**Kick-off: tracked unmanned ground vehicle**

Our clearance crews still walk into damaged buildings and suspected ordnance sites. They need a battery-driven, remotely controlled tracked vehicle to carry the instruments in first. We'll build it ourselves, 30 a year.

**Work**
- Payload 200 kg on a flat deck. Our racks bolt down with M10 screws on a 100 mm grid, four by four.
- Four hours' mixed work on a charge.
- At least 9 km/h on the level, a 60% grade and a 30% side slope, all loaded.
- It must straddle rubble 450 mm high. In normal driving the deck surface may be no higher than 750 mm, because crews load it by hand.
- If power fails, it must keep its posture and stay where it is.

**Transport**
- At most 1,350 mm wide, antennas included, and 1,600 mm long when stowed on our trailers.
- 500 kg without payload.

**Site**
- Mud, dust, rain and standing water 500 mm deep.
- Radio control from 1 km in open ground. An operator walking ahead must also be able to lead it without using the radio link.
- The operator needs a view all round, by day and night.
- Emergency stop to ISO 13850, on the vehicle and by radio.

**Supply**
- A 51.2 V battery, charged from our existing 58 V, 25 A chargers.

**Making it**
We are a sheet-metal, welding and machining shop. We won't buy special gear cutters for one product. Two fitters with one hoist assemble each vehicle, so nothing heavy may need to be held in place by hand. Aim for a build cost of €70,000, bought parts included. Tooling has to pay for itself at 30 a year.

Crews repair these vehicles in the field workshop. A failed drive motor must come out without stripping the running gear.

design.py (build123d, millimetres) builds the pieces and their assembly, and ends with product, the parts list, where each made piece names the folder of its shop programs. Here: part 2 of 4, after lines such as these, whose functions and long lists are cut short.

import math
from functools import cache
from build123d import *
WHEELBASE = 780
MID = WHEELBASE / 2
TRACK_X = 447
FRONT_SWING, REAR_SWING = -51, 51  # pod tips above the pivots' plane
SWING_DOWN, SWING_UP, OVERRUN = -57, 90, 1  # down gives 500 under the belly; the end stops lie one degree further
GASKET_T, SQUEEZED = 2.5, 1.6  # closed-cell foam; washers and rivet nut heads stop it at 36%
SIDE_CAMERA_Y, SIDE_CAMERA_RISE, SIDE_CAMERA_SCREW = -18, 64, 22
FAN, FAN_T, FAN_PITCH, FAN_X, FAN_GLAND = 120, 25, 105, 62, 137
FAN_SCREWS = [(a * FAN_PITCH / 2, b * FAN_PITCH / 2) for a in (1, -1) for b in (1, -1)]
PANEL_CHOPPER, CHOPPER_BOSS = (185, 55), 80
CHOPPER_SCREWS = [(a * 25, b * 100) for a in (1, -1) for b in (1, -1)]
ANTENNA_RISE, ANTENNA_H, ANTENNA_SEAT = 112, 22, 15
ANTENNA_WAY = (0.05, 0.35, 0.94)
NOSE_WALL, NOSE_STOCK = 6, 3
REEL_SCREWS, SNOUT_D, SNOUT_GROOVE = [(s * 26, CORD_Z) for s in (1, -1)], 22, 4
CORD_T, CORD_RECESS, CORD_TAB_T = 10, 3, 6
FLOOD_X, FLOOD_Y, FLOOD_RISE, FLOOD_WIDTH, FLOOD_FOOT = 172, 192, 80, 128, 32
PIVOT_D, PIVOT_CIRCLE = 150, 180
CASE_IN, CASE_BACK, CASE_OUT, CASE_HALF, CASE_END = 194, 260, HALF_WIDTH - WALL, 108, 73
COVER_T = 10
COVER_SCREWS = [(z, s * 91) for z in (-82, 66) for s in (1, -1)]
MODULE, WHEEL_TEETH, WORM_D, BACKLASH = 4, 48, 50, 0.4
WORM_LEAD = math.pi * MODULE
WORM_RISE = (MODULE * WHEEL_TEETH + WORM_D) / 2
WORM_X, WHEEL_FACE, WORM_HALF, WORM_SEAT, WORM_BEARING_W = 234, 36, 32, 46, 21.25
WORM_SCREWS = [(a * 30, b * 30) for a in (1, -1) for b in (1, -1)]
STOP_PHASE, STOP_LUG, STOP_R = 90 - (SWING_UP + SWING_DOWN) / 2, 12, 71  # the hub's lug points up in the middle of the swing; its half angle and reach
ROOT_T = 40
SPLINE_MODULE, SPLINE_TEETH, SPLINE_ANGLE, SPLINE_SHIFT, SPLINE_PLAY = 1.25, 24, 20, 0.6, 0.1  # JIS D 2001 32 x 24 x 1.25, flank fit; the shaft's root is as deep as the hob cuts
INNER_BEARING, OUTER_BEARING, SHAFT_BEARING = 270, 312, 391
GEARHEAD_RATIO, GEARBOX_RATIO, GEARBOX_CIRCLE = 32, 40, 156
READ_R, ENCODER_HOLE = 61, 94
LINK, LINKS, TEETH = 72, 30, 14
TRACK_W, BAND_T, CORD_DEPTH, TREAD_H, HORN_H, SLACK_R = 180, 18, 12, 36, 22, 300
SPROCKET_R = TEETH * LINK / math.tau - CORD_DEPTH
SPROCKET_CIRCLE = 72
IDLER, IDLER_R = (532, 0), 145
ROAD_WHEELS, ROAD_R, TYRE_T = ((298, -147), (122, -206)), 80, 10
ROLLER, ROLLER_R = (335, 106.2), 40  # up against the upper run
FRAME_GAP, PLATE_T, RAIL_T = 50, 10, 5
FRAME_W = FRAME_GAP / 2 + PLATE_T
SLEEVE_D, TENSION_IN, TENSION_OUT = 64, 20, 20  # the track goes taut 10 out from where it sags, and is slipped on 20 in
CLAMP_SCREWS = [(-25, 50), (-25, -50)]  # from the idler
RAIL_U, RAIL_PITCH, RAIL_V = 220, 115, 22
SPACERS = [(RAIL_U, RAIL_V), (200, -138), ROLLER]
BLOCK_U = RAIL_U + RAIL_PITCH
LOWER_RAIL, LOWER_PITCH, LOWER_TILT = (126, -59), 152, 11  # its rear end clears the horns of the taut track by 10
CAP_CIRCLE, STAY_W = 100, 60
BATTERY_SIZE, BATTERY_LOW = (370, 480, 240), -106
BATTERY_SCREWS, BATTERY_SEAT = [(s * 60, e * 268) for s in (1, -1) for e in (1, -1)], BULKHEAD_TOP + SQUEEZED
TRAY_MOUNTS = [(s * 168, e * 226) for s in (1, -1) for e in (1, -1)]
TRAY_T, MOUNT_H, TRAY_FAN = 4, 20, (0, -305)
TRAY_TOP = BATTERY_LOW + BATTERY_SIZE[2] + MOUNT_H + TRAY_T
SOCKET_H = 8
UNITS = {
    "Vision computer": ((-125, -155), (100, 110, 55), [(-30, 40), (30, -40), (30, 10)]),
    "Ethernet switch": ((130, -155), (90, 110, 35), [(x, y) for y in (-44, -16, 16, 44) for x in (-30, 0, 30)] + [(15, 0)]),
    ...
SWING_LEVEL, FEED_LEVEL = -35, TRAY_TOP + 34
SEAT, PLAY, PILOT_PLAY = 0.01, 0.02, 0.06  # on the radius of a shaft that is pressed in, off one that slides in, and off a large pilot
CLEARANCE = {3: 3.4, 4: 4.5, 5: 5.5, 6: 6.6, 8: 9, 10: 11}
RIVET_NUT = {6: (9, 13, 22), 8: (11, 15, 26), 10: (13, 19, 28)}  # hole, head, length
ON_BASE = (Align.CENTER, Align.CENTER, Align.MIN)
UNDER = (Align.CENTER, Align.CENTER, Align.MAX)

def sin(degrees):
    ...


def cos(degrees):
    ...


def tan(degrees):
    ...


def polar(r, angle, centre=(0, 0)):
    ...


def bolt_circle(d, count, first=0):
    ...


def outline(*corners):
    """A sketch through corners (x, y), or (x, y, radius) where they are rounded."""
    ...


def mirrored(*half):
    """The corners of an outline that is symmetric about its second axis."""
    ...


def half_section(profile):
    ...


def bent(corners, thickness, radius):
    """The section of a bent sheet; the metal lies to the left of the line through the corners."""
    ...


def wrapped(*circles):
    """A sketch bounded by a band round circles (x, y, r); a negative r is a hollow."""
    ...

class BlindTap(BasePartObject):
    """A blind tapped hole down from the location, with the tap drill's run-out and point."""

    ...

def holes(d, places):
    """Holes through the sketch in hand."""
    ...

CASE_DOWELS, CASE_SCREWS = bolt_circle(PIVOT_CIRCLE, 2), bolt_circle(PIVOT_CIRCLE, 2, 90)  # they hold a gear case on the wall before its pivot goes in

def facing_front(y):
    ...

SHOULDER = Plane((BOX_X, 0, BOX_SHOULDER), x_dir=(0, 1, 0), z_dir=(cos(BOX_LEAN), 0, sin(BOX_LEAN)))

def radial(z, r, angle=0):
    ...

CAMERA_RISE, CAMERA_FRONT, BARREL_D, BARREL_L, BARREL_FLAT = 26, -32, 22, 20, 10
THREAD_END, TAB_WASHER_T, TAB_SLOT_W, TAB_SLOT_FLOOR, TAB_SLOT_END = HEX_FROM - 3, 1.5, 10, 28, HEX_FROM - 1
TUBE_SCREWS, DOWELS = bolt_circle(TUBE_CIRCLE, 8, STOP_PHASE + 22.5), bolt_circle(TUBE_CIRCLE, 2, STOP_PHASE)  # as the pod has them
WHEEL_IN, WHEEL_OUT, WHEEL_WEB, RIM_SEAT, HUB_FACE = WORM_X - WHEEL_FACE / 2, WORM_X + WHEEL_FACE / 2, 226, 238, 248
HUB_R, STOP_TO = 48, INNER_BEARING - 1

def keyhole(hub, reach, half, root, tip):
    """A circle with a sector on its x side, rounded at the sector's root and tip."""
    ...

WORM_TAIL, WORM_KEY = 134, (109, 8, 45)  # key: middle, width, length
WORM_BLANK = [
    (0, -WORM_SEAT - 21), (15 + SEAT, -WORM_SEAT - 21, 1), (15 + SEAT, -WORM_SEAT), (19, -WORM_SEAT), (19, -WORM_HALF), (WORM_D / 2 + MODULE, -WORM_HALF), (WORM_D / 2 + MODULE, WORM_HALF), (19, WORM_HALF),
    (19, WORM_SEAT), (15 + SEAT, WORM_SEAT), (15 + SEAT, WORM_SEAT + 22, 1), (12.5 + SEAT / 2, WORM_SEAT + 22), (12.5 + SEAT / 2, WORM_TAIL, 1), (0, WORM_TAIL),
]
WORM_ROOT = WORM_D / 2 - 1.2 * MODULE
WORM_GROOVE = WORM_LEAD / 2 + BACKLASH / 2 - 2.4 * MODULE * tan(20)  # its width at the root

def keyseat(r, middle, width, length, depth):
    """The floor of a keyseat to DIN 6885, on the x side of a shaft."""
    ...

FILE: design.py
def make_worm():
    """Right-handed, with a crest on the x axis at z = 0."""
    outer, start = WORM_D / 2 + MODULE + 0.5, -3.5 * WORM_LEAD
    mouth = WORM_GROOVE / 2 + (outer - WORM_ROOT) * tan(20)
    groove = half_section([(WORM_ROOT, start - WORM_GROOVE / 2), (outer, start - mouth), (outer, start + mouth), (WORM_ROOT, start + WORM_GROOVE / 2)])
    turn = Solid.sweep(groove.face(), Wire([Edge.make_helix(WORM_LEAD, WORM_LEAD, WORM_D / 2, center=(0, 0, start))]), is_frenet=True)
    with BuildPart() as worm:
        revolve(half_section(WORM_BLANK))
        for k in range(7):
            add(Pos(0, 0, k * WORM_LEAD) * turn, mode=Mode.SUBTRACT)
        extrude(keyseat(12.5, *WORM_KEY, 4), 5, mode=Mode.SUBTRACT)
    return worm.part


CASE_TOP = WORM_RISE + 39


def case_outline():
    """x points to the worm."""
    return outline(*[(z, y, *r) for y, z, *r in mirrored((CASE_HALF, -CASE_HALF, 34), (CASE_HALF, 80, 10), (CASE_END, 80), (CASE_END, CASE_TOP))])


def make_gear_case():
    with BuildPart() as case:
        extrude(Plane.XY.offset(CASE_IN) * case_outline(), CASE_OUT - CASE_IN, dir=(0, 0, 1))
        with Locations((0, 0, CASE_IN)):
            Cylinder(102, CASE_BACK - CASE_IN, align=ON_BASE, mode=Mode.SUBTRACT)
        with Locations((0, 0, STOP_TO)):
            Cylinder(PIVOT_D / 2, CASE_OUT - STOP_TO, align=ON_BASE, mode=Mode.SUBTRACT)
        with BuildSketch(Plane.XY.offset(CASE_BACK)):  # what stays cradles the wheel hub until the tube is in, and its ends stop the hub's lug
            add(keyhole(HUB_R + 0.3, PIVOT_D / 2, (SWING_UP - SWING_DOWN) / 2 + OVERRUN + STOP_LUG, 6, 4))
        extrude(amount=STOP_TO - CASE_BACK, mode=Mode.SUBTRACT)
        with Locations(*[(x, y, CASE_OUT) for x, y in bolt_circle(PIVOT_CIRCLE, 8, 22.5)], *[(v, u, CASE_OUT) for u, v in CASE_DOWELS]):
            Hole(5, CASE_OUT - CASE_BACK)
        with Locations(*[(v, u, CASE_OUT) for u, v in CASE_SCREWS]):
            Hole(3, CASE_OUT - CASE_BACK)
        with Locations((WORM_RISE, 0, CASE_IN)):  # tapped M6 for a grease nipple that feeds the worm's thread
            Hole(3, 12)
        with Locations(*[Location((x, y, CASE_IN), (180, 0, 0)) for x, y in COVER_SCREWS]):
            BlindTap(8, 18)
        with Locations(Location((WORM_RISE, 0, WORM_X), (90, 0, 0))):
            Hole(31, CASE_END + 1)  # seats of two 32206
        with Locations(*[Location((WORM_RISE + a, -e * CASE_END, WORM_X + b), (e * 90, 0, 0)) for a, b in WORM_SCREWS for e in (1, -1)]):
            BlindTap(8, 15)
    return case.part


HEAD_SCREWS = [(x, s * READ_R) for x in (-10, 10) for s in (1, -1)]


def cover_outline():
    return outline(*[(z, y, r) for y, z, r in mirrored((CASE_HALF, -CASE_HALF, 34), (CASE_HALF, 80, 10), (50, 110, 30))])


def make_gear_case_cover():
    with BuildPart() as cover:
        extrude(Plane.XY.offset(CASE_IN - COVER_T) * cover_outline(), COVER_T, dir=(0, 0, 1))
        with Locations((0, 0, CASE_IN)):
            Cylinder(102 - 2 * PLAY, 3, align=ON_BASE)
        with BuildSketch(Plane.XY.offset(CASE_IN - COVER_T)):
            Circle(45)
            with Locations(*COVER_SCREWS):
                Circle(CLEARANCE[8] / 2)
            with Locations(*bolt_circle(GEARBOX_CIRCLE, 6)):
                Circle(4)
            with Locations((0, ENCODER_HOLE), (0, -ENCODER_HOLE)):
                Circle(5)
        extrude(amount=COVER_T + 3, mode=Mode.SUBTRACT)
        with Locations(*[(x, y, CASE_IN + 3) for x, y in HEAD_SCREWS]):
            BlindTap(3, 7)
    return cover.part


SHIM_AT, SHIM_T = WORM_SEAT + WORM_BEARING_W, 0.5  # picked at assembly to set the worm's end play
WORM_CAP_T, ADAPTER_T, WORM_SPIGOT, WORM_SEAL_D = 8, 12, CASE_END - SHIM_AT - SHIM_T, 47


def worm_flange(thickness):
    """A square cap; its spigot, toward -z, sets the worm's bearings."""
    with BuildPart() as cap:
        with BuildSketch():
            RectangleRounded(76, 76, 7)
            holes(CLEARANCE[8], WORM_SCREWS)
        extrude(amount=thickness)
        Cylinder(31 - PLAY, WORM_SPIGOT, align=UNDER)
        chamfer(cap.edges().group_by(Axis.Z)[0], 0.5)
        with Locations((0, 0, -WORM_SPIGOT)):
            Cylinder(27, 3, align=ON_BASE, mode=Mode.SUBTRACT)
    return cap.part


def make_worm_cap():
    return worm_flange(WORM_CAP_T)


def make_servo_adapter():
    with BuildPart() as adapter:
        add(worm_flange(ADAPTER_T))
        Hole(WORM_SEAL_D / 2)  # seal 25 x 47 x 7, and the gearhead's pilot
    return adapter.part


SPLINE_R = SPLINE_MODULE * SPLINE_TEETH / 2
SPLINE_ROOT, SPLINE_BORE, SPLINE_TIP, SPLINE_FLOOR = [SPLINE_R + (SPLINE_SHIFT + k) * SPLINE_MODULE for k in (-1.25, -0.8, 0.1, 0.2)]


def spline(root, tip, play):
    """Involute teeth between two radii, one of them on the x axis."""
    base, step = SPLINE_R * cos(SPLINE_ANGLE), 360 / SPLINE_TEETH
    roll = lambda r: math.sqrt(r * r - base * base) / base - math.acos(base / r)
    half = lambda r: math.degrees((SPLINE_MODULE * (math.pi / 2 + 2 * SPLINE_SHIFT * tan(SPLINE_ANGLE)) + play) / 2 / SPLINE_R + roll(SPLINE_R) - roll(r))
    with BuildSketch() as sketch:
        with BuildLine():
            for k in range(SPLINE_TEETH):
                rising, falling = [[polar(r, k * step + s * half(r)) for r in (root, (root + tip) / 2, tip)] for s in (-1, 1)]
                ThreePointArc(*rising)
                Line(rising[-1], falling[-1])
                ThreePointArc(*falling)
                Line(falling[0], polar(root, (k + 1) * step - half(root)))
        make_face()
    return sketch.sketch


def spline_hole():
    return spline(SPLINE_BORE - 0.3, SPLINE_FLOOR, 0)


HUB_FROM, HUB_TO, HUB_SPLINE, CLIP_W, CLIP_T = SHAFT_BEARING + 15 - TRACK_X, FRAME_W + 1, 25, 42, 1.2
SHAFT_FROM, SHAFT_END, WAIST_R, QUILL_HEAD_R = 152, TRACK_X + CLIP_W - 0.2, 13.5, 16.4
WAIST = [(SPLINE_TIP, SHAFT_FROM + 36), (WAIST_R, SHAFT_FROM + 43), (WAIST_R, TRACK_X - HUB_SPLINE - 7), (SPLINE_TIP, TRACK_X - HUB_SPLINE)]
QUILL_HEAD = [(SPLINE_TIP, TRACK_X + HUB_SPLINE + 1.4), (QUILL_HEAD_R, TRACK_X + HUB_SPLINE + 2)]  # the teeth stand higher here, and lie between the hub's splines and the circlip
DRIVE_SHAFT = [(0, SHAFT_FROM), (SPLINE_TIP, SHAFT_FROM, 1.5), *WAIST, *QUILL_HEAD, (QUILL_HEAD_R, SHAFT_END, 0.5), (0, SHAFT_END)]


def make_drive_shaft():
    """A floating quill: it carries only torque, at 400 Nm 103 MPa in its waist and 40 on its splines. An M12 screw draws it out through the bearing cap, which frees the gearmotor."""
    with BuildPart() as shaft:
        revolve(half_section(DRIVE_SHAFT))
        with BuildSketch(Plane.XY.offset(SHAFT_FROM)):
            Circle(QUILL_HEAD_R + 1)
            add(spline(SPLINE_ROOT, QUILL_HEAD_R + 0.1, -SPLINE_PLAY), mode=Mode.SUBTRACT)
        extrude(amount=SHAFT_END - SHAFT_FROM, mode=Mode.SUBTRACT)
        with Locations((0, 0, SHAFT_END)):
            BlindTap(12, 18)
    return shaft.part


# ---------------------------------------------------------------- pod; x is u, y is v, z is w
def track_circles(depth):
    """What the track runs round, at a depth from its inner face. Behind the sprocket it sags in an arc; once taut it clears the side box by 38 at full swing."""
    sprocket, wheel = (0, 0, SPROCKET_R), (*ROAD_WHEELS[1], ROAD_R)
    a, b, apart = SLACK_R - SPROCKET_R, SLACK_R - ROAD_R, math.hypot(*wheel[:2])
    centre = polar(a, math.degrees(math.atan2(wheel[1], wheel[0]) + math.acos((a * a + apart * apart - b * b) / (2 * a * apart))))
    return [(x, y, r + depth) for x, y, r in (sprocket, (*centre, SLACK_R), wheel, (*IDLER, IDLER_R))]


HOLE_PHASE = 141  # a sprocket hole, as an angle round the sprocket


def link_places(shift):
    """A place on the track's inner face at each link: x along it, y across, z outward."""
    cord = wrapped(*track_circles(CORD_DEPTH)).wire()
    start = cord.param_at_point((*polar(SPROCKET_R + CORD_DEPTH, HOLE_PHASE), 0))
    turning = math.copysign(1, (cord @ start).cross(cord % start).Z)
    places = []
    for k in range(LINKS):
        at = (start + turning * (k + shift) / LINKS) % 1
        along = (cord % at) * turning
        out = along.cross(Vector(0, 0, 1))
        places.append(Plane(cord @ at - out * CORD_DEPTH, x_dir=along, z_dir=out).location)
    return places


LUG_FOOT = [(-18, 14), (32, 14), (32, 30), (17, 44), (15, 89), (-15, 89)]
LUG_CROWN = [(-9, 17), (22, 17), (22, 26), (8, 37), (6, 77), (-6, 77)]


@cache
def make_track():
    lugs = [loft([Pos(0, 0, z) * outline(*[(x, s * y) for x, y in shape]) for z, shape in ((12, LUG_FOOT), (TREAD_H, LUG_CROWN))], ruled=True, mode=Mode.PRIVATE) for s in (1, -1)]
    horns = [extrude(facing_front(s * 27) * outline(*mirrored((13, 3), (6, -HORN_H))), 11, both=True, mode=Mode.PRIVATE) for s in (1, -1)]
    with BuildPart() as track:
        with BuildSketch():
            add(wrapped(*track_circles(BAND_T)))
            add(wrapped(*track_circles(0)), mode=Mode.SUBTRACT)
        extrude(amount=TRACK_W / 2, both=True)
        with Locations(*link_places(0)):
            Box(40, 26, 2 * BAND_T + 4, mode=Mode.SUBTRACT)
        with Locations(*link_places(0.5)):
            add(lugs + horns)
    return track.part


def make_sprocket():
    with BuildPart() as sprocket:
        with BuildSketch():
            Circle(SPROCKET_R)
            with PolarLocations(0, TEETH):
                add(outline((SPROCKET_R - 4, -17.5), (SPROCKET_R + 17, -8, 4), (SPROCKET_R + 17, 8, 4), (SPROCKET_R - 4, 17.5)))
            with PolarLocations(0, TEETH // 2):
                add(outline((54, -13, 8), (128, -46, 12), (128, 46, 12), (54, 13, 8)), mode=Mode.SUBTRACT)
            holes(52.3, [(0, 0)])
            holes(CLEARANCE[10], bolt_circle(SPROCKET_CIRCLE, 6, 30))
        extrude(amount=10, both=True)
    return sprocket.part


HUB_JOURNAL = 20 + SEAT / 2  # k5 for two 6008
SPROCKET_HUB = [
    (16.5, HUB_FROM - 15, 0.5), (HUB_JOURNAL, HUB_FROM - 15, 0.5), (HUB_JOURNAL, HUB_FROM), (24, HUB_FROM), (26, HUB_FROM + 1), (26, -22), (46, -22, 1), (46, -10, 0.5), (26, -10),
    (26, HUB_TO - 1), (24, HUB_TO), (HUB_JOURNAL, HUB_TO), (HUB_JOURNAL, HUB_TO + 15, 0.5), (16.5, HUB_TO + 15, 0.5),
    (16.5, CLIP_W + CLIP_T + 0.1), (17.5, CLIP_W + CLIP_T + 0.1), (17.5, CLIP_W), (16.5, CLIP_W), (16.5, HUB_SPLINE + 2), (SPLINE_BORE, HUB_SPLINE), (SPLINE_BORE, -HUB_SPLINE), (16.5, -HUB_SPLINE - 2),
]  # groove to DIN 472


def make_sprocket_hub():
    with BuildPart() as hub:
        revolve(half_section(SPROCKET_HUB))
        extrude(spline_hole(), HUB_SPLINE + 2, both=True, mode=Mode.SUBTRACT)
        with Locations(*bolt_circle(SPROCKET_CIRCLE, 6, 30)):
            Hole(5)
    return hub.part


LOWER_RAIL_SCREWS = [polar(k * LOWER_PITCH, LOWER_TILT, LOWER_RAIL) for k in (-1, 0, 1)]
BLOCK_SCREWS = [(BLOCK_U, RAIL_V), (BLOCK_U, -RAIL_V)]
ROOT_SCREWS = [(RAIL_U - RAIL_PITCH, RAIL_V), (RAIL_U - RAIL_PITCH, -RAIL_V), (RAIL_U, -RAIL_V)]
SLOT_U = IDLER[0] + (TENSION_OUT - TENSION_IN) / 2


def frame_plate():
    (u, v), _ = CLAMP_SCREWS
    back, fore = IDLER[0] + u - TENSION_IN, IDLER[0] + u + TENSION_OUT
    tip = [(back, -v, 18), (fore, -v, 18), (IDLER[0] + TENSION_OUT, 0, 50), (fore, v, 18), (back, v, 18)]
    with BuildSketch() as sketch:
        add(wrapped((0, 0, 74), (-41, -94, 18), (50, -150, -20), (*ROAD_WHEELS[1], 46), (*ROAD_WHEELS[0], 46), (395, -90, -40), *tip, (400, 80, -30), (*ROLLER, 13), (235, 100, -40)))
        with Locations((SLOT_U, 0)):
            SlotCenterToCenter(TENSION_IN + TENSION_OUT, SLEEVE_D + 0.2, mode=Mode.SUBTRACT)
            with Locations(*CLAMP_SCREWS):
                SlotCenterToCenter(TENSION_IN + TENSION_OUT, CLEARANCE[10], mode=Mode.SUBTRACT)
        holes(SLEEVE_D, ROAD_WHEELS)
        holes(CLEARANCE[10], SPACERS + BLOCK_SCREWS)
        add(outline((128, -102, 8), (166, -142, 8), (236, -84, 8)), mode=Mode.SUBTRACT)
        add(outline((285, 58, 6), (352, 58, 6), (330, 82, 6)), mode=Mode.SUBTRACT)
    return sketch.sketch


def web_windows():
    with BuildSketch() as sketch:
        with Locations((RAIL_U + RAIL_PITCH / 2, 0)):
            Circle(27)
        with Locations((RAIL_U - RAIL_PITCH / 2, 0)):
            RectangleRounded(64, 50, 8)
    return sketch.sketch


def make_inner_frame():
    with BuildPart() as plate:
        with BuildSketch():
            add(frame_plate())
            add(web_windows(), mode=Mode.SUBTRACT)
            holes(84, [(0, 0)])
            holes(CLEARANCE[10], TUBE_SCREWS + ROOT_SCREWS)
            holes(10, DOWELS)
            holes(CLEARANCE[8], [(BLOCK_U, 0)])  # for the tensioner's lock screw
        extrude(amount=PLATE_T / 2, both=True)
    return plate.part


TONGUE_T, TONGUE_HALF, TONGUE_FROM, TONGUE_TO = ROOT_T - 10, 44, RAIL_U - RAIL_PITCH - 22, RAIL_U + 20


def make_root_arm():  # leads a skid turn's 1200 Nm from the frame channel into the pivot tube, at 100 MPa or less
    with BuildPart() as arm:
        with BuildSketch():
            Circle(70)
            add(outline((0, -TONGUE_HALF), (TONGUE_TO, -TONGUE_HALF, 12), (TONGUE_TO, TONGUE_HALF, 12), (0, TONGUE_HALF)))
            fillet([v for v in vertices() if v.X < TONGUE_FROM and abs(abs(v.Y) - TONGUE_HALF) < 0.01], 20)
            with Locations((RAIL_U - RAIL_PITCH / 2, 0)):
                RectangleRounded(64, 36, 8, mode=Mode.SUBTRACT)
            holes(84, [(0, 0)])
            holes(CLEARANCE[10], TUBE_SCREWS + SPACERS[:1])
            holes(10, DOWELS + ROOT_SCREWS)
        extrude(amount=ROOT_T / 2, both=True)
        with Locations(*[(TONGUE_FROM, 0, s * ROOT_T / 2) for s in (1, -1)]):  # room for the channel's web, on a left or a right pod
            Box(TONGUE_TO, 3 * TONGUE_HALF, ROOT_T - TONGUE_T, align=(Align.MIN, Align.CENTER, Align.CENTER), mode=Mode.SUBTRACT)
    return arm.part


def make_outer_frame():
    with BuildPart() as plate:
        with BuildSketch():
            add(frame_plate())
            holes(76, [(0, 0)])
            holes(8, bolt_circle(CAP_CIRCLE, 6, 30))
            holes(10, [ROOT_SCREWS[0], *LOWER_RAIL_SCREWS])
        extrude(amount=PLATE_T / 2, both=True)
    return plate.part


FLANGE_H, RAIL_R = 50, 6.5


def flange_relief(half):
    """What is cut from a rail's flange: a slot, and both corners."""
    with BuildSketch() as sketch:
        with Locations((0, 33)):
            SlotOverall(half, 14)
        for e in (1, -1):
            add(outline((e * half, 30), (e * half, FLANGE_H), (e * (half - 45), FLANGE_H)))
    return sketch.sketch


def make_frame_channel():
    half = RAIL_PITCH + 20
    with BuildPart() as channel:
        extrude(Plane.YZ * bent([(-56, FLANGE_H), (-56, 0), (56, 0), (56, FLANGE_H)], RAIL_T, RAIL_R), half, both=True)
        extrude(Plane.XZ * flange_relief(half), 60, both=True, mode=Mode.SUBTRACT)
        with BuildSketch():
            with Locations((-RAIL_PITCH / 2, 0)):
                RectangleRounded(64, 50, 8)
            with Locations((RAIL_PITCH / 2, 0)):
                Circle(27)
            with Locations((RAIL_PITCH, 0)):  # for the tensioner's lock screw
                Circle(CLEARANCE[8] / 2)
            with GridLocations(RAIL_PITCH, 2 * RAIL_V, 3, 2):
                Circle(CLEARANCE[10] / 2)
        extrude(amount=RAIL_T, mode=Mode.SUBTRACT)
    return channel.part


def angle_rail(pitch, reach):
    """Its screws lie on the x axis, its flange stands on the +y side."""
    half = pitch + 20
    with BuildPart() as rail:
        extrude(Plane.YZ * bent([(-20, 0), (reach, 0), (reach, FLANGE_H)], RAIL_T, RAIL_R), half, both=True)
        extrude(Plane.XZ * flange_relief(half), 60, both=True, mode=Mode.SUBTRACT)
        with GridLocations(pitch, 0, 3, 1):
            Hole(CLEARANCE[10] / 2, RAIL_T)
    return rail.part


def make_upper_rail():
    return angle_rail(RAIL_PITCH, 39)


def make_lower_rail():
    return angle_rail(LOWER_PITCH, 34)


STAY_T = 8


def make_hub_stay():
    with BuildPart() as stay:
        with BuildSketch():
            add(wrapped((0, 0, 61), (*SPACERS[0], 20)))
            holes(84.4, [(0, 0)])
            holes(CLEARANCE[8], bolt_circle(CAP_CIRCLE, 6, 30))
            holes(CLEARANCE[10], SPACERS[:1])
            add(wrapped((85, 8.5, 22), (160, 16, 12)), mode=Mode.SUBTRACT)
        extrude(amount=STAY_T / 2, both=True)
    return stay.part


CAP_END, PLUG_D, PLUG_RING_T = 88, 36, 2
BEARING_CAP = [
    (34, HUB_TO - 10, 1), (38 - PLAY, HUB_TO - 10, 0.5), (38 - PLAY, FRAME_W), (58, FRAME_W, 0.5), (58, STAY_W, 1), (42, STAY_W), (42, CAP_END, 3), (PLUG_D / 2, CAP_END), (PLUG_D / 2, CAP_END - 12),
    (30, CAP_END - 12), (30, HUB_TO + 15.6), (34, HUB_TO + 15.6),
]  # seat of a seal and a 6008, with end float for the plates' tolerance; M36 x 1.5 for the plug
STAY_POST = [(5.5, 0), (16, 0, 0.5), (16, STAY_W - FRAME_W - RAIL_T, 0.5), (5.5, STAY_W - FRAME_W - RAIL_T)]
RAIL_POST = [(5.5, 0), (22, 0, 0.5), (22, 46, 2), (9, 46), (9, 14), (5.5, 14)]
FRAME_SPACER = [(5, -FRAME_GAP / 2), (15, -FRAME_GAP / 2, 0.5), (15, FRAME_GAP / 2, 0.5), (5, FRAME_GAP / 2)]  # tapped M10
ROLLER_PIN = [(5, -FRAME_GAP / 2), (10, -FRAME_GAP / 2, 0.5), (10, FRAME_GAP / 2, 0.5), (5, FRAME_GAP / 2)]  # tapped M10
WHEEL_BEARING, WHEEL_W, NUT_W = 20, 42, 73  # every wheel's inner face is 4 from the track's horns
ROLLER_BEARING, ROLLER_END = WHEEL_W + 6, WHEEL_W + 18
ROLLER_SEAT, ROLLER_GROOVE, ROLLER_CLIP_T = 20 - 4 * SEAT, 42.5, 1.75
CARRIER_ROLLER = [
    (17, WHEEL_W, 0.5), (ROLLER_R, WHEEL_W, 2), (ROLLER_R, ROLLER_END + 6, 2), (ROLLER_SEAT, ROLLER_END + 6, 1), (ROLLER_SEAT, ROLLER_END + ROLLER_CLIP_T + 0.1),
    (ROLLER_GROOVE / 2, ROLLER_END + ROLLER_CLIP_T + 0.1), (ROLLER_GROOVE / 2, ROLLER_END), (ROLLER_SEAT, ROLLER_END), (ROLLER_SEAT, ROLLER_BEARING), (17, ROLLER_BEARING),
]  # runs on the smooth band beside the horns; seat of a 6203 and groove to DIN 472
ROLLER_BUSH = [(5.5, FRAME_W), (11.5, FRAME_W, 0.5), (11.5, ROLLER_BEARING, 0.5), (8.5 - SEAT / 2, ROLLER_BEARING), (8.5 - SEAT / 2, ROLLER_END - 0.2, 0.5), (5.5, ROLLER_END - 0.2)]


def symmetric(*half):
    """A turned profile that is symmetric about z = 0."""
    return [*half, *[(r, -z, *rest) for r, z, *rest in reversed(half)]]


RING_SEAT, JOURNAL = 26 - SEAT / 2, 12.5 + SEAT / 2  # radii for a 6205: K7 and k5
BEARING_END, JOURNAL_END = WHEEL_BEARING + 15, 62
AXLE_SLEEVE = symmetric((36 - PLAY, FRAME_GAP / 2 - 0.1, 0.5), (SLEEVE_D / 2 - PLAY, FRAME_GAP / 2 - 0.1), (SLEEVE_D / 2 - PLAY, WHEEL_W - 1, 1), (RING_SEAT, WHEEL_W - 1, 0.5), (RING_SEAT, WHEEL_BEARING - 0.05), (23, WHEEL_BEARING - 0.05))  # two 6205, each behind a seal
AXLE = symmetric((15.5, WHEEL_BEARING), (JOURNAL, WHEEL_BEARING), (JOURNAL, BEARING_END), (12.5 - PLAY, BEARING_END + 1), (12.5 - PLAY, JOURNAL_END, 1), (6.7, JOURNAL_END), (6.7, JOURNAL_END + 4), (8, JOURNAL_END + 4, 1), (8, 96, 1.3), (0, 96))  # M16 at both ends, for nuts set to 120 Nm
SEAL_SLEEVE = [(12.5, BEARING_END, 0.5), (16, BEARING_END), (16, BEARING_END + 1), (20, BEARING_END + 1, 0.5), (20, WHEEL_W, 0.5), (12.5, WHEEL_W, 0.5)]
ROAD_WHEEL = [(12.5, WHEEL_W, 0.5), (ROAD_R - TYRE_T, WHEEL_W), (ROAD_R - TYRE_T, 80), (62, 80), (58, 58), (12.5, 58, 0.5)]
TYRE = [(ROAD_R - TYRE_T, WHEEL_W), (ROAD_R - 3, WHEEL_W), (ROAD_R, WHEEL_W + 4), (ROAD_R, 76), (ROAD_R - 3, 80), (ROAD_R - TYRE_T, 80)]
WHEEL_BOSS = [(12.5, 58), (26, 58, 0.5), (26, 66), (18, NUT_W), (8.5, NUT_W), (8.5, JOURNAL_END + 1), (12.5, JOURNAL_END + 1)]
DISC_T, DISC_CHAMFER = 15, 3
IDLER_WASHER = [(12.5, WHEEL_W + DISC_T), (32, WHEEL_W + DISC_T, 0.5), (32, NUT_W, 2), (8.5, NUT_W), (8.5, JOURNAL_END + 1), (12.5, JOURNAL_END + 1)]


def turned(profile):
    with BuildPart() as piece:
        revolve(half_section(profile))
    return piece.part


def make_bearing_cap():
    with BuildPart() as cap:
        revolve(half_section(BEARING_CAP))
        with Locations(*bolt_circle(CAP_CIRCLE, 6, 30)):
            Hole(CLEARANCE[8] / 2)
    return cap.part


def make_stay_post():
    return turned(STAY_POST)


def make_rail_post():
    return turned(RAIL_POST)


def make_frame_spacer():
    return turned(FRAME_SPACER)


def make_roller_pin():
    return turned(ROLLER_PIN)


def make_carrier_roller():
    return turned(CARRIER_ROLLER)


def make_roller_bush():
    return turned(ROLLER_BUSH)


def make_axle_sleeve():
    return turned(AXLE_SLEEVE)


def make_axle():
    return turned(AXLE)


def make_road_wheel():
    return turned(ROAD_WHEEL)


def make_tyre():
    return turned(TYRE)


def make_wheel_boss():
    return turned(WHEEL_BOSS)


def make_seal_sleeve():
    return turned(SEAL_SLEEVE)


def make_idler_washer():
    return turned(IDLER_WASHER)


def make_idler_disc():  # the horns slide on an unbroken rim, and its chamfer leads them in
    with BuildPart() as disc:
        revolve(half_section([(12.5, 0), (IDLER_R, 0, DISC_CHAMFER), (IDLER_R, DISC_T), (12.5, DISC_T)]))
        with BuildSketch():
            with PolarLocations(0, 6):
                add(outline((30, 0, 10), (94, -31, 12), (122, -10, 6), (122, 10, 6), (94, 31, 12)))
            with PolarLocations(0, 6, 30):
                add(outline((85, 0, 5), (120, -26, 5), (120, 26, 5)))
        extrude(amount=DISC_T, mode=Mode.SUBTRACT)
    return disc.part


CARRIER_W, CARRIER_TAIL = FRAME_GAP - 0.1, 110


def make_tension_carrier():
    with BuildPart() as carrier:
        with BuildSketch():
            add(wrapped((0, 0, 46), (*CLAMP_SCREWS[0], 14), (6 - CARRIER_TAIL, 14, 6), (6 - CARRIER_TAIL, -14, 6), (*CLAMP_SCREWS[1], 14)))
            holes(72, [(0, 0)])
            holes(10, CLAMP_SCREWS)  # tapped M10: once the track is taut, four screws draw both frame plates onto the carrier
        extrude(amount=CARRIER_W / 2, both=True)
        with Locations(Location((-CARRIER_TAIL, 0, 0), (0, -90, 0))):
            Hole(8, CARRIER_TAIL - 30)  # tapped M16
    return carrier.part


BLOCK_L = 30


def make_tension_block():
    with BuildPart() as block:
        with BuildSketch():
            RectangleRounded(BLOCK_L, 70, 3)
            holes(10, [(0, RAIL_V), (0, -RAIL_V)])
        extrude(amount=FRAME_GAP / 2, both=True)
        with Locations(Rotation(0, 90, 0)):
            Hole(8.25)
        with Locations(Location((0, 0, -FRAME_GAP / 2), (180, 0, 0))):
            Hole(4, FRAME_GAP / 2)  # tapped M8 for the lock screw
    return block.part


SCREW_TIP, SCREW_THREAD, SCREW_HEX = IDLER[0] - CARRIER_TAIL + 42 - BLOCK_U, 40, (-66, -48, 13)  # hexagon, behind the frame's round window: from, to, across flats
TENSION_SCREW = [
    (0, SCREW_HEX[0]), (8, SCREW_HEX[0], 1), (8, -BLOCK_L / 2 - 1.55), (6, -BLOCK_L / 2 - 1.55), (6, -BLOCK_L / 2 - 0.2), (8, -BLOCK_L / 2 - 0.2), (8, BLOCK_L / 2), (14, BLOCK_L / 2), (14, BLOCK_L / 2 + 8, 1),
    (8, BLOCK_L / 2 + 8), (8, SCREW_THREAD - 4), (6.7, SCREW_THREAD - 4), (6.7, SCREW_THREAD), (8, SCREW_THREAD), (8, SCREW_TIP, 1.3), (0, SCREW_TIP),
]


def make_tension_screw():
    with BuildPart() as screw:
        revolve(half_section(TENSION_SCREW))
        with BuildSketch(Plane.XY.offset(SCREW_HEX[0])):
            Circle(9)
            RegularPolygon(SCREW_HEX[2] / 2, 6, major_radius=False, mode=Mode.SUBTRACT)
        extrude(amount=SCREW_HEX[1] - SCREW_HEX[0], mode=Mode.SUBTRACT)
    return screw.part


# ---------------------------------------------------------------- standard parts and bought units
HEAD = {3: 5.5, 4: 7, 5: 8.5, 6: 10, 8: 13, 10: 16}
HEX_KEY = {3: 2.5, 4: 3, 5: 4, 6: 5, 8: 6, 10: 8}


def socket_screw(d, length, head, key, depth):
    with BuildPart() as screw:
        revolve(half_section([(0, -length), (d / 2, -length, 0.4), *head]))
        with BuildSketch(Plane.XY.offset(head[-1][1])):
            RegularPolygon(key / 2, 6, major_radius=False)
        extrude(amount=-depth, mode=Mode.SUBTRACT)
    return screw.part


def make_cap_screw(d, length):
    return socket_screw(d, length, [(d / 2, 0), (HEAD[d] / 2, 0), (HEAD[d] / 2, d, d / 10), (0, d)], HEX_KEY[d], 0.55 * d)


def make_button_screw(d, length):
    r, high = {4: 3.8, 5: 4.75, 6: 5.25, 8: 7}[d], 0.55 * d
    return socket_screw(d, length, [(d / 2, 0), (r, 0), (r, 0.15 * high), (0.8 * r, 0.65 * high), (0.45 * r, high), (0, high)], 0.62 * d, 0.3 * d)


def make_countersunk_screw(d, length):
    return socket_screw(d, length, [(d / 2, -0.62 * d), (1.12 * d, 0), (0, 0)], d - 2, 2)


def make_set_screw(d, length):
    return socket_screw(d, length, [(d / 2, 0), (0, 0)], d / 2, d / 2)


def make_clamp_screw():
    return socket_screw(10, 30, [(5, 0), (10.75, 0), (10.75, 2), (8, 2), (6.8, 4.2), (4.4, 5.5), (0, 5.5)], 6, 3.5)


def make_hub_plug():
    return socket_screw(PLUG_D, 16, [(PLUG_D / 2, 0), (22, 0), (22, 5, 1), (0, 5)], 19, 10.5)


def hex_nut(d, flats, high, collar=0):
    with BuildPart() as nut:
        with BuildSketch():
            RegularPolygon(flats / 2, 6, major_radius=False)
        extrude(amount=high)
        if collar:
            with Locations((0, 0, high)):
                Cone(0.47 * flats, 0.4 * flats, collar, align=ON_BASE)
        Hole(d / 2)
    return nut.part


def ring(bore, outside, high, low=0):
    return turned([(bore / 2, low), (outside / 2, low), (outside / 2, low + high), (bore / 2, low + high)])


def make_locknut():  # KM13
    with BuildPart() as nut:
        revolve(half_section([(32.5, 0), (39.5, 0), (42.5, 3), (42.5, 12), (32.5, 12)]))
        with PolarLocations(42.5, 4):
            Box(6, 7, 30, mode=Mode.SUBTRACT)
    return nut.part


def make_tab_washer():  # MB13; one tab is bent into the locknut once that is set, and the others are drawn flat
    with BuildPart() as washer:
        with BuildSketch():
            Circle(39.5)
            with PolarLocations(42, 16, 360 / 17, 360 * 16 / 17):
                Rectangle(8, 6)
            holes(65, [(0, 0)])
            with Locations((32, 0)):  # tongue
                Rectangle(4, 8)
        extrude(amount=TAB_WASHER_T)
        extrude(Plane.XZ * outline((38, 0), (41.2, 0), (41.2, 7), (41.2 - TAB_WASHER_T, 7), (41.2 - TAB_WASHER_T, TAB_WASHER_T), (38, TAB_WASHER_T)), 3, both=True)
    return washer.part


def make_taper_cone(bore, outside, width):
    """The inner ring with its rollers; its back is at z = 0."""
    r, h = bore / 2, (outside - bore) / 2
    return turned([(r, 0, 0.5), (r + 0.5 * h, 0), (r + 0.8 * h, 0.24 * width), (r + 0.58 * h, 0.93 * width), (r, 0.93 * width, 0.5)])


def make_taper_cup(bore, outside, width):
    r, h = bore / 2, (outside - bore) / 2
    return turned([(r + 0.8 * h + 0.1, 0.24 * width), (r + h, 0.24 * width, 0.5), (r + h, width, 0.5), (r + 0.58 * h + 0.1, width), (r + 0.58 * h + 0.1, 0.93 * width)])


def make_lip_seal(bore, outside, width):
    r, big = bore / 2, outside / 2
    return turned([(r, 1), (r + 2, 1), (r + 2.5, width - 2), (big - 2, width - 2), (big - 2, 0), (big, 0, 0.5), (big, width), (r, width)])


def make_o_ring(bore, cord):
    with BuildPart() as seal:
        Torus((bore + cord) / 2, cord / 2)
    return seal.part


def make_circlip(bore, groove, thickness):  # DIN 472
    with BuildPart() as clip:
        add(ring(bore, groove, thickness))
        with Locations(((bore + groove) / 4, 0)):
            Box(8, 8, 10, mode=Mode.SUBTRACT)
    return clip.part


def make_grease_nipple():
    with BuildPart() as nipple:
        revolve(half_section([(0, -5.5), (3, -5.5), (3, 3), (2.3, 5), (2.3, 6), (3.25, 7.5), (3.25, 9), (2, 10.5), (0, 10.5)]))
        add(hex_nut(6, 7, 3))
    return nipple.part


def make_e_clip():
    with BuildPart() as clip:
        add(ring(12, 23, 1.3))
        with Locations((8, 0)):
            Box(16, 10.2, 10, mode=Mode.SUBTRACT)
    return clip.part


def make_key(width, high, length):
    with BuildPart() as key:
        extrude(keyseat(0, 0, width, length, 0), high)
    return key.part


def make_dowel(length, d=10):
    return turned([(0, 0), (d / 2, 0, 1), (d / 2, length, 1), (0, length)])


GEARBOX_FACE, GEARBOX_BACK, MOTOR_BACK, BRAKE_BACK, ENCODER_BACK = CASE_IN - COVER_T, 118, 58, 24, 8
MOTOR_SOCKETS = [(88, 74), (34, 68), (16, 38)]  # station and reach: phases, brake, encoder


def with_socket(profile, z, reach, d):
    """A round housing with a socket on its x side."""
    with BuildPart() as housing:
        revolve(half_section(profile))
        with Locations(radial(z, reach)):
            Cylinder(d / 2, 12, align=UNDER)
    return housing.part

def make_traction_gearbox():
    face = GEARBOX_FACE
    with BuildPart() as case:
        revolve(half_section([(30, face + 4), (45 - PLAY, face + 4, 0.5), (45 - PLAY, face), (86, face), (86, face - 10, 1), (68, face - 10), (68, GEARBOX_BACK), (14, GEARBOX_BACK), (14, GEARBOX_BACK + 5), (58, GEARBOX_BACK + 5), (58, face - 16), (30, face - 16)]))
        with Locations(*bolt_circle(GEARBOX_CIRCLE, 6, 30)):
            Hole(CLEARANCE[8] / 2, 200)
    return case.part


def make_traction_carrier():
    face = GEARBOX_FACE
    with BuildPart() as carrier:
        revolve(half_section([(SPLINE_BORE, face + 3, 1.5), (29.95, face + 3), (29.95, face - 16.1), (56, face - 16.1), (56, GEARBOX_BACK + 5.1), (10, GEARBOX_BACK + 5.1), (10, 146), (0, 146), (0, SHAFT_FROM - 1), (SPLINE_BORE, SHAFT_FROM - 1)]))
        extrude(Plane.XY.offset(SHAFT_FROM - 1) * spline_hole(), 40, mode=Mode.SUBTRACT)
    return carrier.part


def make_traction_stator():
    low, top = MOTOR_BACK, GEARBOX_BACK
    return with_socket([(12.05, top), (66, top), (66, low, 2), (12.05, low), (12.05, low + 7), (40, low + 7), (40, top - 7), (12.05, top - 7)], *MOTOR_SOCKETS[0], 20)


def make_traction_rotor():
    low, top = MOTOR_BACK + 7.1, GEARBOX_BACK - 7.1
    return turned([(0, ENCODER_BACK + 4), (8, ENCODER_BACK + 4), (8, BRAKE_BACK + 1), (12, BRAKE_BACK + 1), (12, low), (16, low), (16, low + 6), (39.4, low + 6), (39.4, top - 6), (16, top - 6), (16, top), (12, top), (12, GEARBOX_BACK + 4), (9.5, GEARBOX_BACK + 4), (9.5, 144), (0, 144)])


def make_traction_brake():
    with BuildPart() as brake:
        add(with_socket([(13, MOTOR_BACK), (58, MOTOR_BACK), (58, MOTOR_BACK - 9), (52, MOTOR_BACK - 9), (52, MOTOR_BACK - 14), (60, MOTOR_BACK - 14), (60, BRAKE_BACK, 2), (13, BRAKE_BACK)], *MOTOR_SOCKETS[1], 13))
        with Locations(radial(MOTOR_BACK - 6, 56)):  # latching hand release, for towing
            add(turned([(0, 0), (3, 0), (3, 28), (6, 30), (6, 46, 2), (0, 46)]))
    return brake.part


def make_traction_encoder():
    return with_socket([(8.5, BRAKE_BACK), (30, BRAKE_BACK), (30, ENCODER_BACK, 2), (0, ENCODER_BACK), (0, ENCODER_BACK + 3), (8.5, ENCODER_BACK + 3)], *MOTOR_SOCKETS[2], 10)


SERVO_FACE = CASE_END + ADAPTER_T
SERVO_FROM, SERVO_TO, SERVO_END, SERVO_SOCKET, SERVO_REACH = 85, 180, 238, 224, 41


def make_swing_gearhead():
    with BuildPart() as case:
        with BuildSketch():
            RectangleRounded(76, 76, 7)
            holes(CLEARANCE[8], WORM_SCREWS)
            holes(60, [(0, 0)])
        extrude(amount=10)
        revolve(half_section([(20.05, -3), (WORM_SEAL_D / 2, -3, 0.5), (WORM_SEAL_D / 2, 0), (35, 0), (35, SERVO_FROM), (8, SERVO_FROM), (8, SERVO_FROM - 5), (29, SERVO_FROM - 5), (29, 52), (20.05, 52)]))
    return case.part


def make_swing_output():
    with BuildPart() as output:
        revolve(half_section([(12.5, -2, 0.5), (20, -2), (20, 52.1), (28, 52.1), (28, SERVO_FROM - 6), (6, SERVO_FROM - 6), (6, 58), (0, 58), (0, 50), (12.5, 50)]))
        with Locations((0, 0, -2)):
            Box(15.8, 8, 52, align=(Align.MIN, Align.CENTER, Align.MIN), mode=Mode.SUBTRACT)
    return output.part


def make_swing_stator():
    return turned([(7.05, SERVO_FROM), (38, SERVO_FROM), (38, SERVO_TO), (7.05, SERVO_TO), (7.05, SERVO_TO - 8), (21, SERVO_TO - 8), (21, SERVO_FROM + 8), (7.05, SERVO_FROM + 8)])


def make_swing_rotor():
    return turned([(0, 60), (5.5, 60), (5.5, SERVO_FROM - 4), (7, SERVO_FROM - 4), (7, SERVO_FROM + 8.1), (20.5, SERVO_FROM + 8.1), (20.5, SERVO_TO - 8.1), (7, SERVO_TO - 8.1), (7, SERVO_END - 8), (0, SERVO_END - 8)])


def make_swing_brake():
    return with_socket([(7.5, SERVO_TO), (34, SERVO_TO), (34, SERVO_END - 26), (31, SERVO_END - 26), (31, SERVO_END, 3), (0, SERVO_END), (0, SERVO_END - 6), (7.5, SERVO_END - 6)], SERVO_SOCKET, SERVO_REACH, 14)


def make_readhead():
    with BuildPart() as head:
        Box(28, 20, WHEEL_WEB - 5 - CASE_IN - 3, align=ON_BASE)
        with Locations((10, 0, 4), (-10, 0, 4)):
            Box(8, 20, 30, align=ON_BASE, mode=Mode.SUBTRACT)
            Hole(CLEARANCE[3] / 2)
    return head.part


def ear_holes(size):
    return [(a, e * (size[1] / 2 + 6)) for e in (1, -1) for a in ((-26, 26) if size[0] >= 100 and size[1] > 112 else (0,))]


def cased(size, fins):
    """An electronic unit with two mounting ears, and cooling grooves down its sides."""
    long, wide, high = size
    with BuildPart() as case:
        with BuildSketch():
            RectangleRounded(min(long, 70), wide + 24, 3)
            holes(CLEARANCE[4], ear_holes(size))
        extrude(amount=3)
        with BuildSketch():
            RectangleRounded(long, wide, 4)
        extrude(amount=high)
        if fins:
            with Locations((0, 0, high - 14)):
                with GridLocations(long, 12, 2, int(wide // 12) - 1):
                    Box(10, 6, 28, mode=Mode.SUBTRACT)
    return case.part


def make_unit(name):
    _, size, sockets = UNITS[name]
    with BuildPart() as unit:
        add(cased(size, name.startswith(("Vision", "Converter"))))
        with Locations(*[(x, y, size[2]) for x, y in sockets]):
            Cylinder(8 if name.endswith(("contactor", "fuse", "guard")) else 5, SOCKET_H, align=ON_BASE)
        if name == "Power distributor":  # a plug strip on each side for the drives
            with Locations((0, 0, FEED_LEVEL - TRAY_TOP)):
                Box(size[0] + 2 * SOCKET_H, 92, 18)
    return unit.part


def motor_drive(size, sockets):
    with BuildPart() as drive:
        add(cased(size, size[2] > 50))
        for x, d in sockets:
            with Locations((x, 0, size[2])):
                Cylinder(d / 2 + 2, SOCKET_H, align=ON_BASE)
    return drive.part


def make_fan():
    """It blows toward -z."""
    with BuildPart() as fan:
        with BuildSketch():
            RectangleRounded(FAN, FAN, 6)
            holes(FAN - 4, [(0, 0)])
            holes(CLEARANCE[4], FAN_SCREWS)
        extrude(amount=FAN_T)
        with BuildSketch(Plane.XY.offset(FAN_T)):  # finger guard
            for r in (50, 41, 32):
                Circle(r)
                Circle(r - 2, mode=Mode.SUBTRACT)
            with PolarLocations(0, 2, 45, 180):
                Rectangle(FAN - 2, 4)
        extrude(amount=-2)
        with Locations((0, 0, 2)):
            Cylinder(22, FAN_T - 2, align=ON_BASE)
        with Locations((0, 0, 11)), PolarLocations(37, 7):
            Box(38, 22, 1.5, rotation=(35, 0, 0))
    return fan.part


CHOPPER_FOOT, CHOPPER_SNOUT = 4, 12


def make_brake_chopper():
    with BuildPart() as chopper:
        with BuildSketch():
            RectangleRounded(70, 216, 5)
            holes(CLEARANCE[6], CHOPPER_SCREWS)
        extrude(amount=CHOPPER_FOOT)
        Box(70, 184, 48, align=ON_BASE)
        with Locations((0, 0, 34)), GridLocations(10, 0, 6, 1):
            Box(6, 184, 14, align=ON_BASE, mode=Mode.SUBTRACT)
        with Locations((0, CHOPPER_BOSS)):
            Cylinder(11, CHOPPER_SNOUT, align=UNDER)
    return chopper.part


BATTERY_SOCKETS, BATTERY_SOCKET_Z = (-110, -56, 20, 130), 106  # CAN, plus, minus, charge


def make_battery():
    wide, long, high = BATTERY_SIZE
    with BuildPart() as battery:
        with BuildSketch():
            RectangleRounded(wide, long, 8)
        extrude(amount=high)
        with BuildSketch(Plane.XY.offset(BATTERY_SEAT - BATTERY_LOW)):
            RectangleRounded(160, long + 80, 8)
            holes(CLEARANCE[8], BATTERY_SCREWS)
        extrude(amount=6)
        with Locations(*[facing_front(long / 2) * Pos(x, BATTERY_SOCKET_Z - BATTERY_LOW) for x in BATTERY_SOCKETS]):
            Cylinder(12, SOCKET_H, align=UNDER)
        with BuildSketch(Plane.YZ.offset(165), Plane.YZ.offset(-165)):  # four lifting eyes
            add(outline(*mirrored((long / 2, high - 50), (long / 2 + 32, high - 30, 10), (long / 2 + 32, high, 10))))
            holes(16, [(e * (long / 2 + 16), high - 16) for e in (1, -1)])
        extrude(amount=4, both=True)
        with Locations(*[(x, y, high) for x, y in TRAY_MOUNTS]):
            Hole(3, 12)
    return battery.part


def make_rubber_mount():
    return turned([(0, -10), (3, -10), (3, 0), (10, 0), (10, MOUNT_H), (3, MOUNT_H), (3, MOUNT_H + 12), (0, MOUNT_H + 12)])


def make_rivet_nut(d):
    hole, head, length = RIVET_NUT[d]
    body = hole / 2 + 2 * SEAT
    return turned([(0, -length), (body, -length, 1), (body, 0), (head / 2, 0), (head / 2, SQUEEZED), (d / 2, SQUEEZED), (d / 2, 4 - length), (0, 4 - length)])


def make_head_lamp():
    return turned([(0, -40), (26, -40), (26, -20), (30, -20), (30, 0), (41, 0), (41, 6), (37, 11), (31, 11), (29, 4), (0, 4)])


def make_lamp_lens():
    with BuildPart() as lens:
        with BuildSketch(Plane.XZ):
            with BuildLine():
                Polyline((0, 12), (0, 4), (26, 4), (26, 6))
                RadiusArc((26, 6), (0, 12), -60)
            make_face()
        revolve()
    return lens.part


def make_light_bar():
    with BuildPart() as bar:
        with BuildSketch():
            SlotOverall(182.6, 36.6)
        extrude(amount=3)
        with BuildSketch():
            SlotOverall(175.6, 29.6)
        extrude(amount=8)
        with Locations((-58, 0, 8), (58, 0, 8)):
            Cone(11, 7, 3, align=ON_BASE)
    return bar.part


def make_nose_camera():
    return turned([(0, -42), (18, -42, 2), (18, 0), (12, 0), (12, 7.5), (9, 7.5), (7, 5), (0, 5)])


def make_square_window():
    with BuildPart() as window:
        with BuildSketch():
            RectangleRounded(41.7, 41.7, 5)
        extrude(amount=3)
    return window.part


def make_round_window():
    return turned([(0, 0), (17.9, 0), (17.9, 3), (0, 3)])


def make_brow_camera():
    with BuildPart() as camera:
        revolve(half_section([(0, -BARREL_L), (BARREL_D / 2 - 0.05, -BARREL_L, 1), (BARREL_D / 2 - 0.05, 0), (14, 0), (14, 5), (10, 5), (8, 3), (0, 3)]))
        with Locations((0, -BARREL_FLAT - 1, -BARREL_L / 2)):  # flat for the set screw
            Box(BARREL_D, 2, 10, mode=Mode.SUBTRACT)
    return camera.part


def make_side_camera():
    with BuildPart() as camera:
        revolve(half_section([(0, 0), (32, 0), (32, 5), (26, 11), (12, 11), (10, 8), (0, 8)]))
        with Locations((0, 0, 11)), PolarLocations(19, 6):  # white LEDs round the lens
            Cylinder(2.5, 1, align=ON_BASE)
        with Locations((SIDE_CAMERA_SCREW, 0), (-SIDE_CAMERA_SCREW, 0)):
            Hole(2, 8)
    return camera.part


REEL_SNOUT = NOSE_WALL + 2 + CORD_T - CORD_RECESS


def make_cord_reel():
    """Its snout holds the wire's gimballed eyelet and wiper, and is sealed in the nose by an O-ring."""
    r, groove = SNOUT_D / 2 - 0.1, [(SNOUT_D / 2 - depth, s * 1.4 - SNOUT_GROOVE) for depth, s in ((0.1, -1), (1.6, -1), (1.6, 1), (0.1, 1))]
    with BuildPart() as reel:
        with BuildSketch():
            SlotOverall(66, 14)
            holes(CLEARANCE[4], [(x, 0) for x, _ in REEL_SCREWS])
        extrude(amount=4)
        Box(40, 66, 52, align=ON_BASE)
        revolve(half_section([(1, 0), (1, 4 - REEL_SNOUT), (4, -REEL_SNOUT), (r, -REEL_SNOUT, 1), *groove, (r, 0)]))
    return reel.part


FLOOD_FACE = -38


def make_floodlight():
    """Its origin is on the trunnions' axis, and it shines toward -y."""
    with BuildPart() as light:
        extrude(facing_front(FLOOD_FACE) * outline(*mirrored((FLOOD_WIDTH / 2, -58, 9), (FLOOD_WIDTH / 2, 58, 9))), -50)
        extrude(facing_front(FLOOD_FACE) * outline(*mirrored((58, -52, 6), (58, 52, 6))), -3, mode=Mode.SUBTRACT)
        with Locations(*[(0, 32, z) for z in range(-51, 52, 17)]):
            Box(FLOOD_WIDTH, 42, 5)
        with Locations(*[radial(0, FLOOD_WIDTH / 2, a) for a in (0, 180)]):
            Hole(3, 12)
    return light.part


def make_floodlight_lens():
    with BuildPart() as lens:
        extrude(facing_front(FLOOD_FACE) * outline(*mirrored((58, -52, 6), (58, 52, 6))), -3)
    return lens.part


def make_observation_camera():
    with BuildPart() as camera:
        Box(110, 60, 104, align=ON_BASE)
        with Locations(*[facing_front(-30) * Pos(x, 74) for x in (-27, 27)]):
            Cylinder(22, 10, align=ON_BASE)
        with Locations((25, 0), (-25, 0)):
            Hole(2.5, 10)
    return camera.part


def make_stop_button():
    return turned([(0, -50), (11, -50), (11, 0), (15, 0), (15, 8), (9, 8), (9, 18), (20, 18), (20, 25), (12, 30), (0, 30)])


def make_isolator():
    with BuildPart() as switch:
        revolve(half_section([(0, -56), (24, -56, 2), (24, 0), (35, 0), (35, 8), (28, 14), (0, 14)]))
        with Locations((0, 0, 14)):
            Box(54, 14, 16, align=ON_BASE)
    return switch.part


def make_charge_socket():
    return turned([(0, -40), (16, -40, 1), (16, 0), (22, 0), (22, 5), (19, 5), (19, 26, 2), (0, 26)])


def make_rear_camera():
    with BuildPart() as camera:
        revolve(half_section([(0, -40), (16, -40, 1), (16, 0), (22, 0), (22, 12, 2), (12, 12), (10, 9), (0, 9)]))
        with Locations((0, 0, 12)), PolarLocations(16, 6):  # white LEDs round the lens
            Cylinder(2.5, 1, align=ON_BASE)
    return camera.part


def make_vent():
    return turned([(2.5, -10), (6, -10), (6, 0), (8.5, 0), (8.5, 6, 1.5), (0, 6), (0, 3), (2.5, 3)])


def make_grommet(bore):
    return turned([(bore / 2, -2), (7, -2), (7, 0), (5, 0), (5, COVER_T + 3), (6.5, COVER_T + 3), (5, COVER_T + 5), (bore / 2, COVER_T + 5)])


def make_mast_grommet():
    return turned([(2.5, -6.5), (6, -6.5), (7.5, -4.5), (6, -4.5), (6, 0), (8, 0), (8, 2), (2.5, 2)])


def make_gland():
    with BuildPart() as gland:
        revolve(half_section([(3, -8), (6, -8), (6, 5.5), (8.4, 5.5), (8.4, 17), (6, 22), (3, 22)]))
        add(hex_nut(6, 15, 3.5))
    return gland.part


def make_surge_arrester():
    return turned([(0, -22), (6, -22), (6, 0), (11, 0), (11, 32, 2), (6, 32), (6, 42), (0, 42)])


GNSS_STUD = 14


def make_gnss_antenna():
    return turned([(0, -GNSS_STUD), (6, -GNSS_STUD), (6, 0), (30, 0), (30, 6), (26, 14), (16, 18), (0, 18)])


def make_mast_antenna_base():
    coils = [(r, z + dz) for z in range(8, 40, 8) for r, dz in ((11, 0), (14, 3), (14, 5))]
    return turned([(0, -14), (6, -14), (6, 0), (17, 0), (17, 6), *coils, (11, 40), (16, 42), (16, 76), (10, 92), (9, 134), (0, 134)])


def make_whip(length):
    return turned([(0, 0), (9, 0), (9, length - 14), (10.5, length - 12), (10.5, length, 4), (0, length)])


SWIVEL_OUT, STEM = 24, 105
STEM_ANGLE = Vector(ANTENNA_WAY).get_angle(SHOULDER.z_dir)


def make_swivel_base():
    """Its stud is along z; the stem leans toward x."""
    with BuildPart() as base:
        revolve(half_section([(0, -16), (6, -16), (6, 0), (20, 0), (20, 8, 2), (0, 8)]))
        extrude(Plane.XZ * outline(*mirrored((12, 4), (19, SWIVEL_OUT), (19, SWIVEL_OUT + 19, 18))), 16, both=True)  # fork
        with Locations((0, 0, 12)):
            Box(44, 18, 40, align=ON_BASE, mode=Mode.SUBTRACT)
        with BuildSketch(Plane.XZ.shift_origin((0, 0, SWIVEL_OUT))):  # its clamp bolt
            RegularPolygon(8, 6, major_radius=False)
        extrude(amount=23, both=True)
        with Locations(Location((0, 0, SWIVEL_OUT), (0, STEM_ANGLE, 0))):
            add(turned([(0, -11), (8.5, -11, 2), (8.5, 24), (13, 26), (13, 34), (20, 36), (20, 58), (15, 64), (15, 88), (11, STEM), (0, STEM)]))
    return base.part


# ---------------------------------------------------------------- where each copy sits, and the order of assembly
class Station:
    """Three directions at a point. They may be left-handed: the pieces placed on them are turned, never mirrored."""

    def __init__(self, origin, *axes):
        self.origin, self.axes = Vector(origin), [Vector(a) for a in axes]

    def way(self, *d):
        return sum((a * k for a, k in zip(self.axes, d)), Vector())

    def at(self, *p):
        return self.origin + self.way(*p)

    def sub(self, at, *axes):
        return Station(self.at(*at), *[self.way(*a) for a in axes or (X, Y, Z)])

    def turned(self, angle):
        return self.sub(ZERO, (cos(angle), sin(angle), 0), (-sin(angle), cos(angle), 0), Z)

    def place(self, at=(0, 0, 0), z=(0, 0, 1), x=None):
        x = x or (X if abs(z[0]) < 1e-9 else Y)
        return Plane(self.at(*at), x_dir=self.way(*x), z_dir=self.way(*z)).location

    def flat(self, at=(0, 0, 0)):
        """For a plate that is symmetric about its middle plane."""
        return Plane(self.at(*at), x_dir=self.axes[0], z_dir=self.axes[0].cross(self.axes[1])).location


def stance():
    """The pitch, nose up, at which front and rear tracks stand on one floor, and the front pivots' height over it."""
    crowns = [(link * Pos(x, y, TREAD_H)).position for link in link_places(0.5) for x, y in LUG_CROWN]
    depth = lambda tilt: -min(p.X * sin(tilt) + p.Y * cos(tilt) for p in crowns)
    pitch = 0
    for _ in range(40):
        pitch += (depth(FRONT_SWING + pitch) - depth(REAR_SWING - pitch) - WHEELBASE * sin(pitch)) / 30
    return pitch, depth(FRONT_SWING + pitch)


HULL_PITCH, PIVOT_HEIGHT = stance()
ZERO, X, Y, Z, NX, NY, NZ = (0, 0, 0), (1, 0, 0), (0, 1, 0), (0, 0, 1), (-1, 0, 0), (0, -1, 0), (0, 0, -1)
HULL = Station((0, 0, PIVOT_HEIGHT), X, (0, cos(HULL_PITCH), -sin(HULL_PITCH)), (0, sin(HULL_PITCH), cos(HULL_PITCH)))
CENTRE = HULL.sub((0, MID, 0))
SIDES = {1: CENTRE, -1: CENTRE.turned(180)}
places, bodies, joins, joints, couples, drives, stops, order = {}, {"hull": []}, [], [], [], [], [], []


def put(piece, place, body="hull"):
    places.setdefault(piece, []).append(place)
    name = f"{piece}-{len(places[piece])}"
    bodies.setdefault(body, []).append(name)
    return name


def screws(piece, station, points, level, out=Z, body="hull"):
    return [put(piece, station.place((*p, level), out), body) for p in points]


def join(how, first, *others):
    joins.extend([other, first, how] for other in others)


def fit(steps, names, station=None, way=None, travel=0, **more):
    step = {"put": [names] if isinstance(names, str) else list(names), **more}
    if isinstance(way, list):
        step["path"] = [list(station.way(*move)) for move in way]
    elif way:
        step.update({"from": list(station.way(*way)), "travel": travel})
    steps.append(step)
    return names


def group(steps, name):
    steps.append({"group": name, "steps": []})
    return steps[-1]["steps"]


def joint(name, on, station, at, axis, kind="hinge", **more):
    joints.append({"name": name, "type": kind, "on": on, "moves": name, "at": list(station.at(*at)), "axis": list(axis), **more})


def screws_inside(piece, station, points, level, out, clear, via=lambda point: []):
    """Screws that come in through the hatch, by way of points in their station."""
    for point, name in zip(points, screws(piece, station, points, level, out)):
        way = [station.at(*p) for p in ((*point, level), (*point, level + out[2] * clear), *via(point))] + [CENTRE.at(0, 0, z) for z in (100, 450)]
        order.append({"put": [name], "path": [list(b - a) for a, b in zip(way, way[1:])]})


def antenna_seat(station):
    return station.sub(SHOULDER.from_local_coords((0, ANTENNA_RISE, 0)), Y, SHOULDER.y_dir, SHOULDER.z_dir)


def round_motor(point):
    return [(math.copysign(80, point[0]), v, 140) for v in (point[1], 100)]
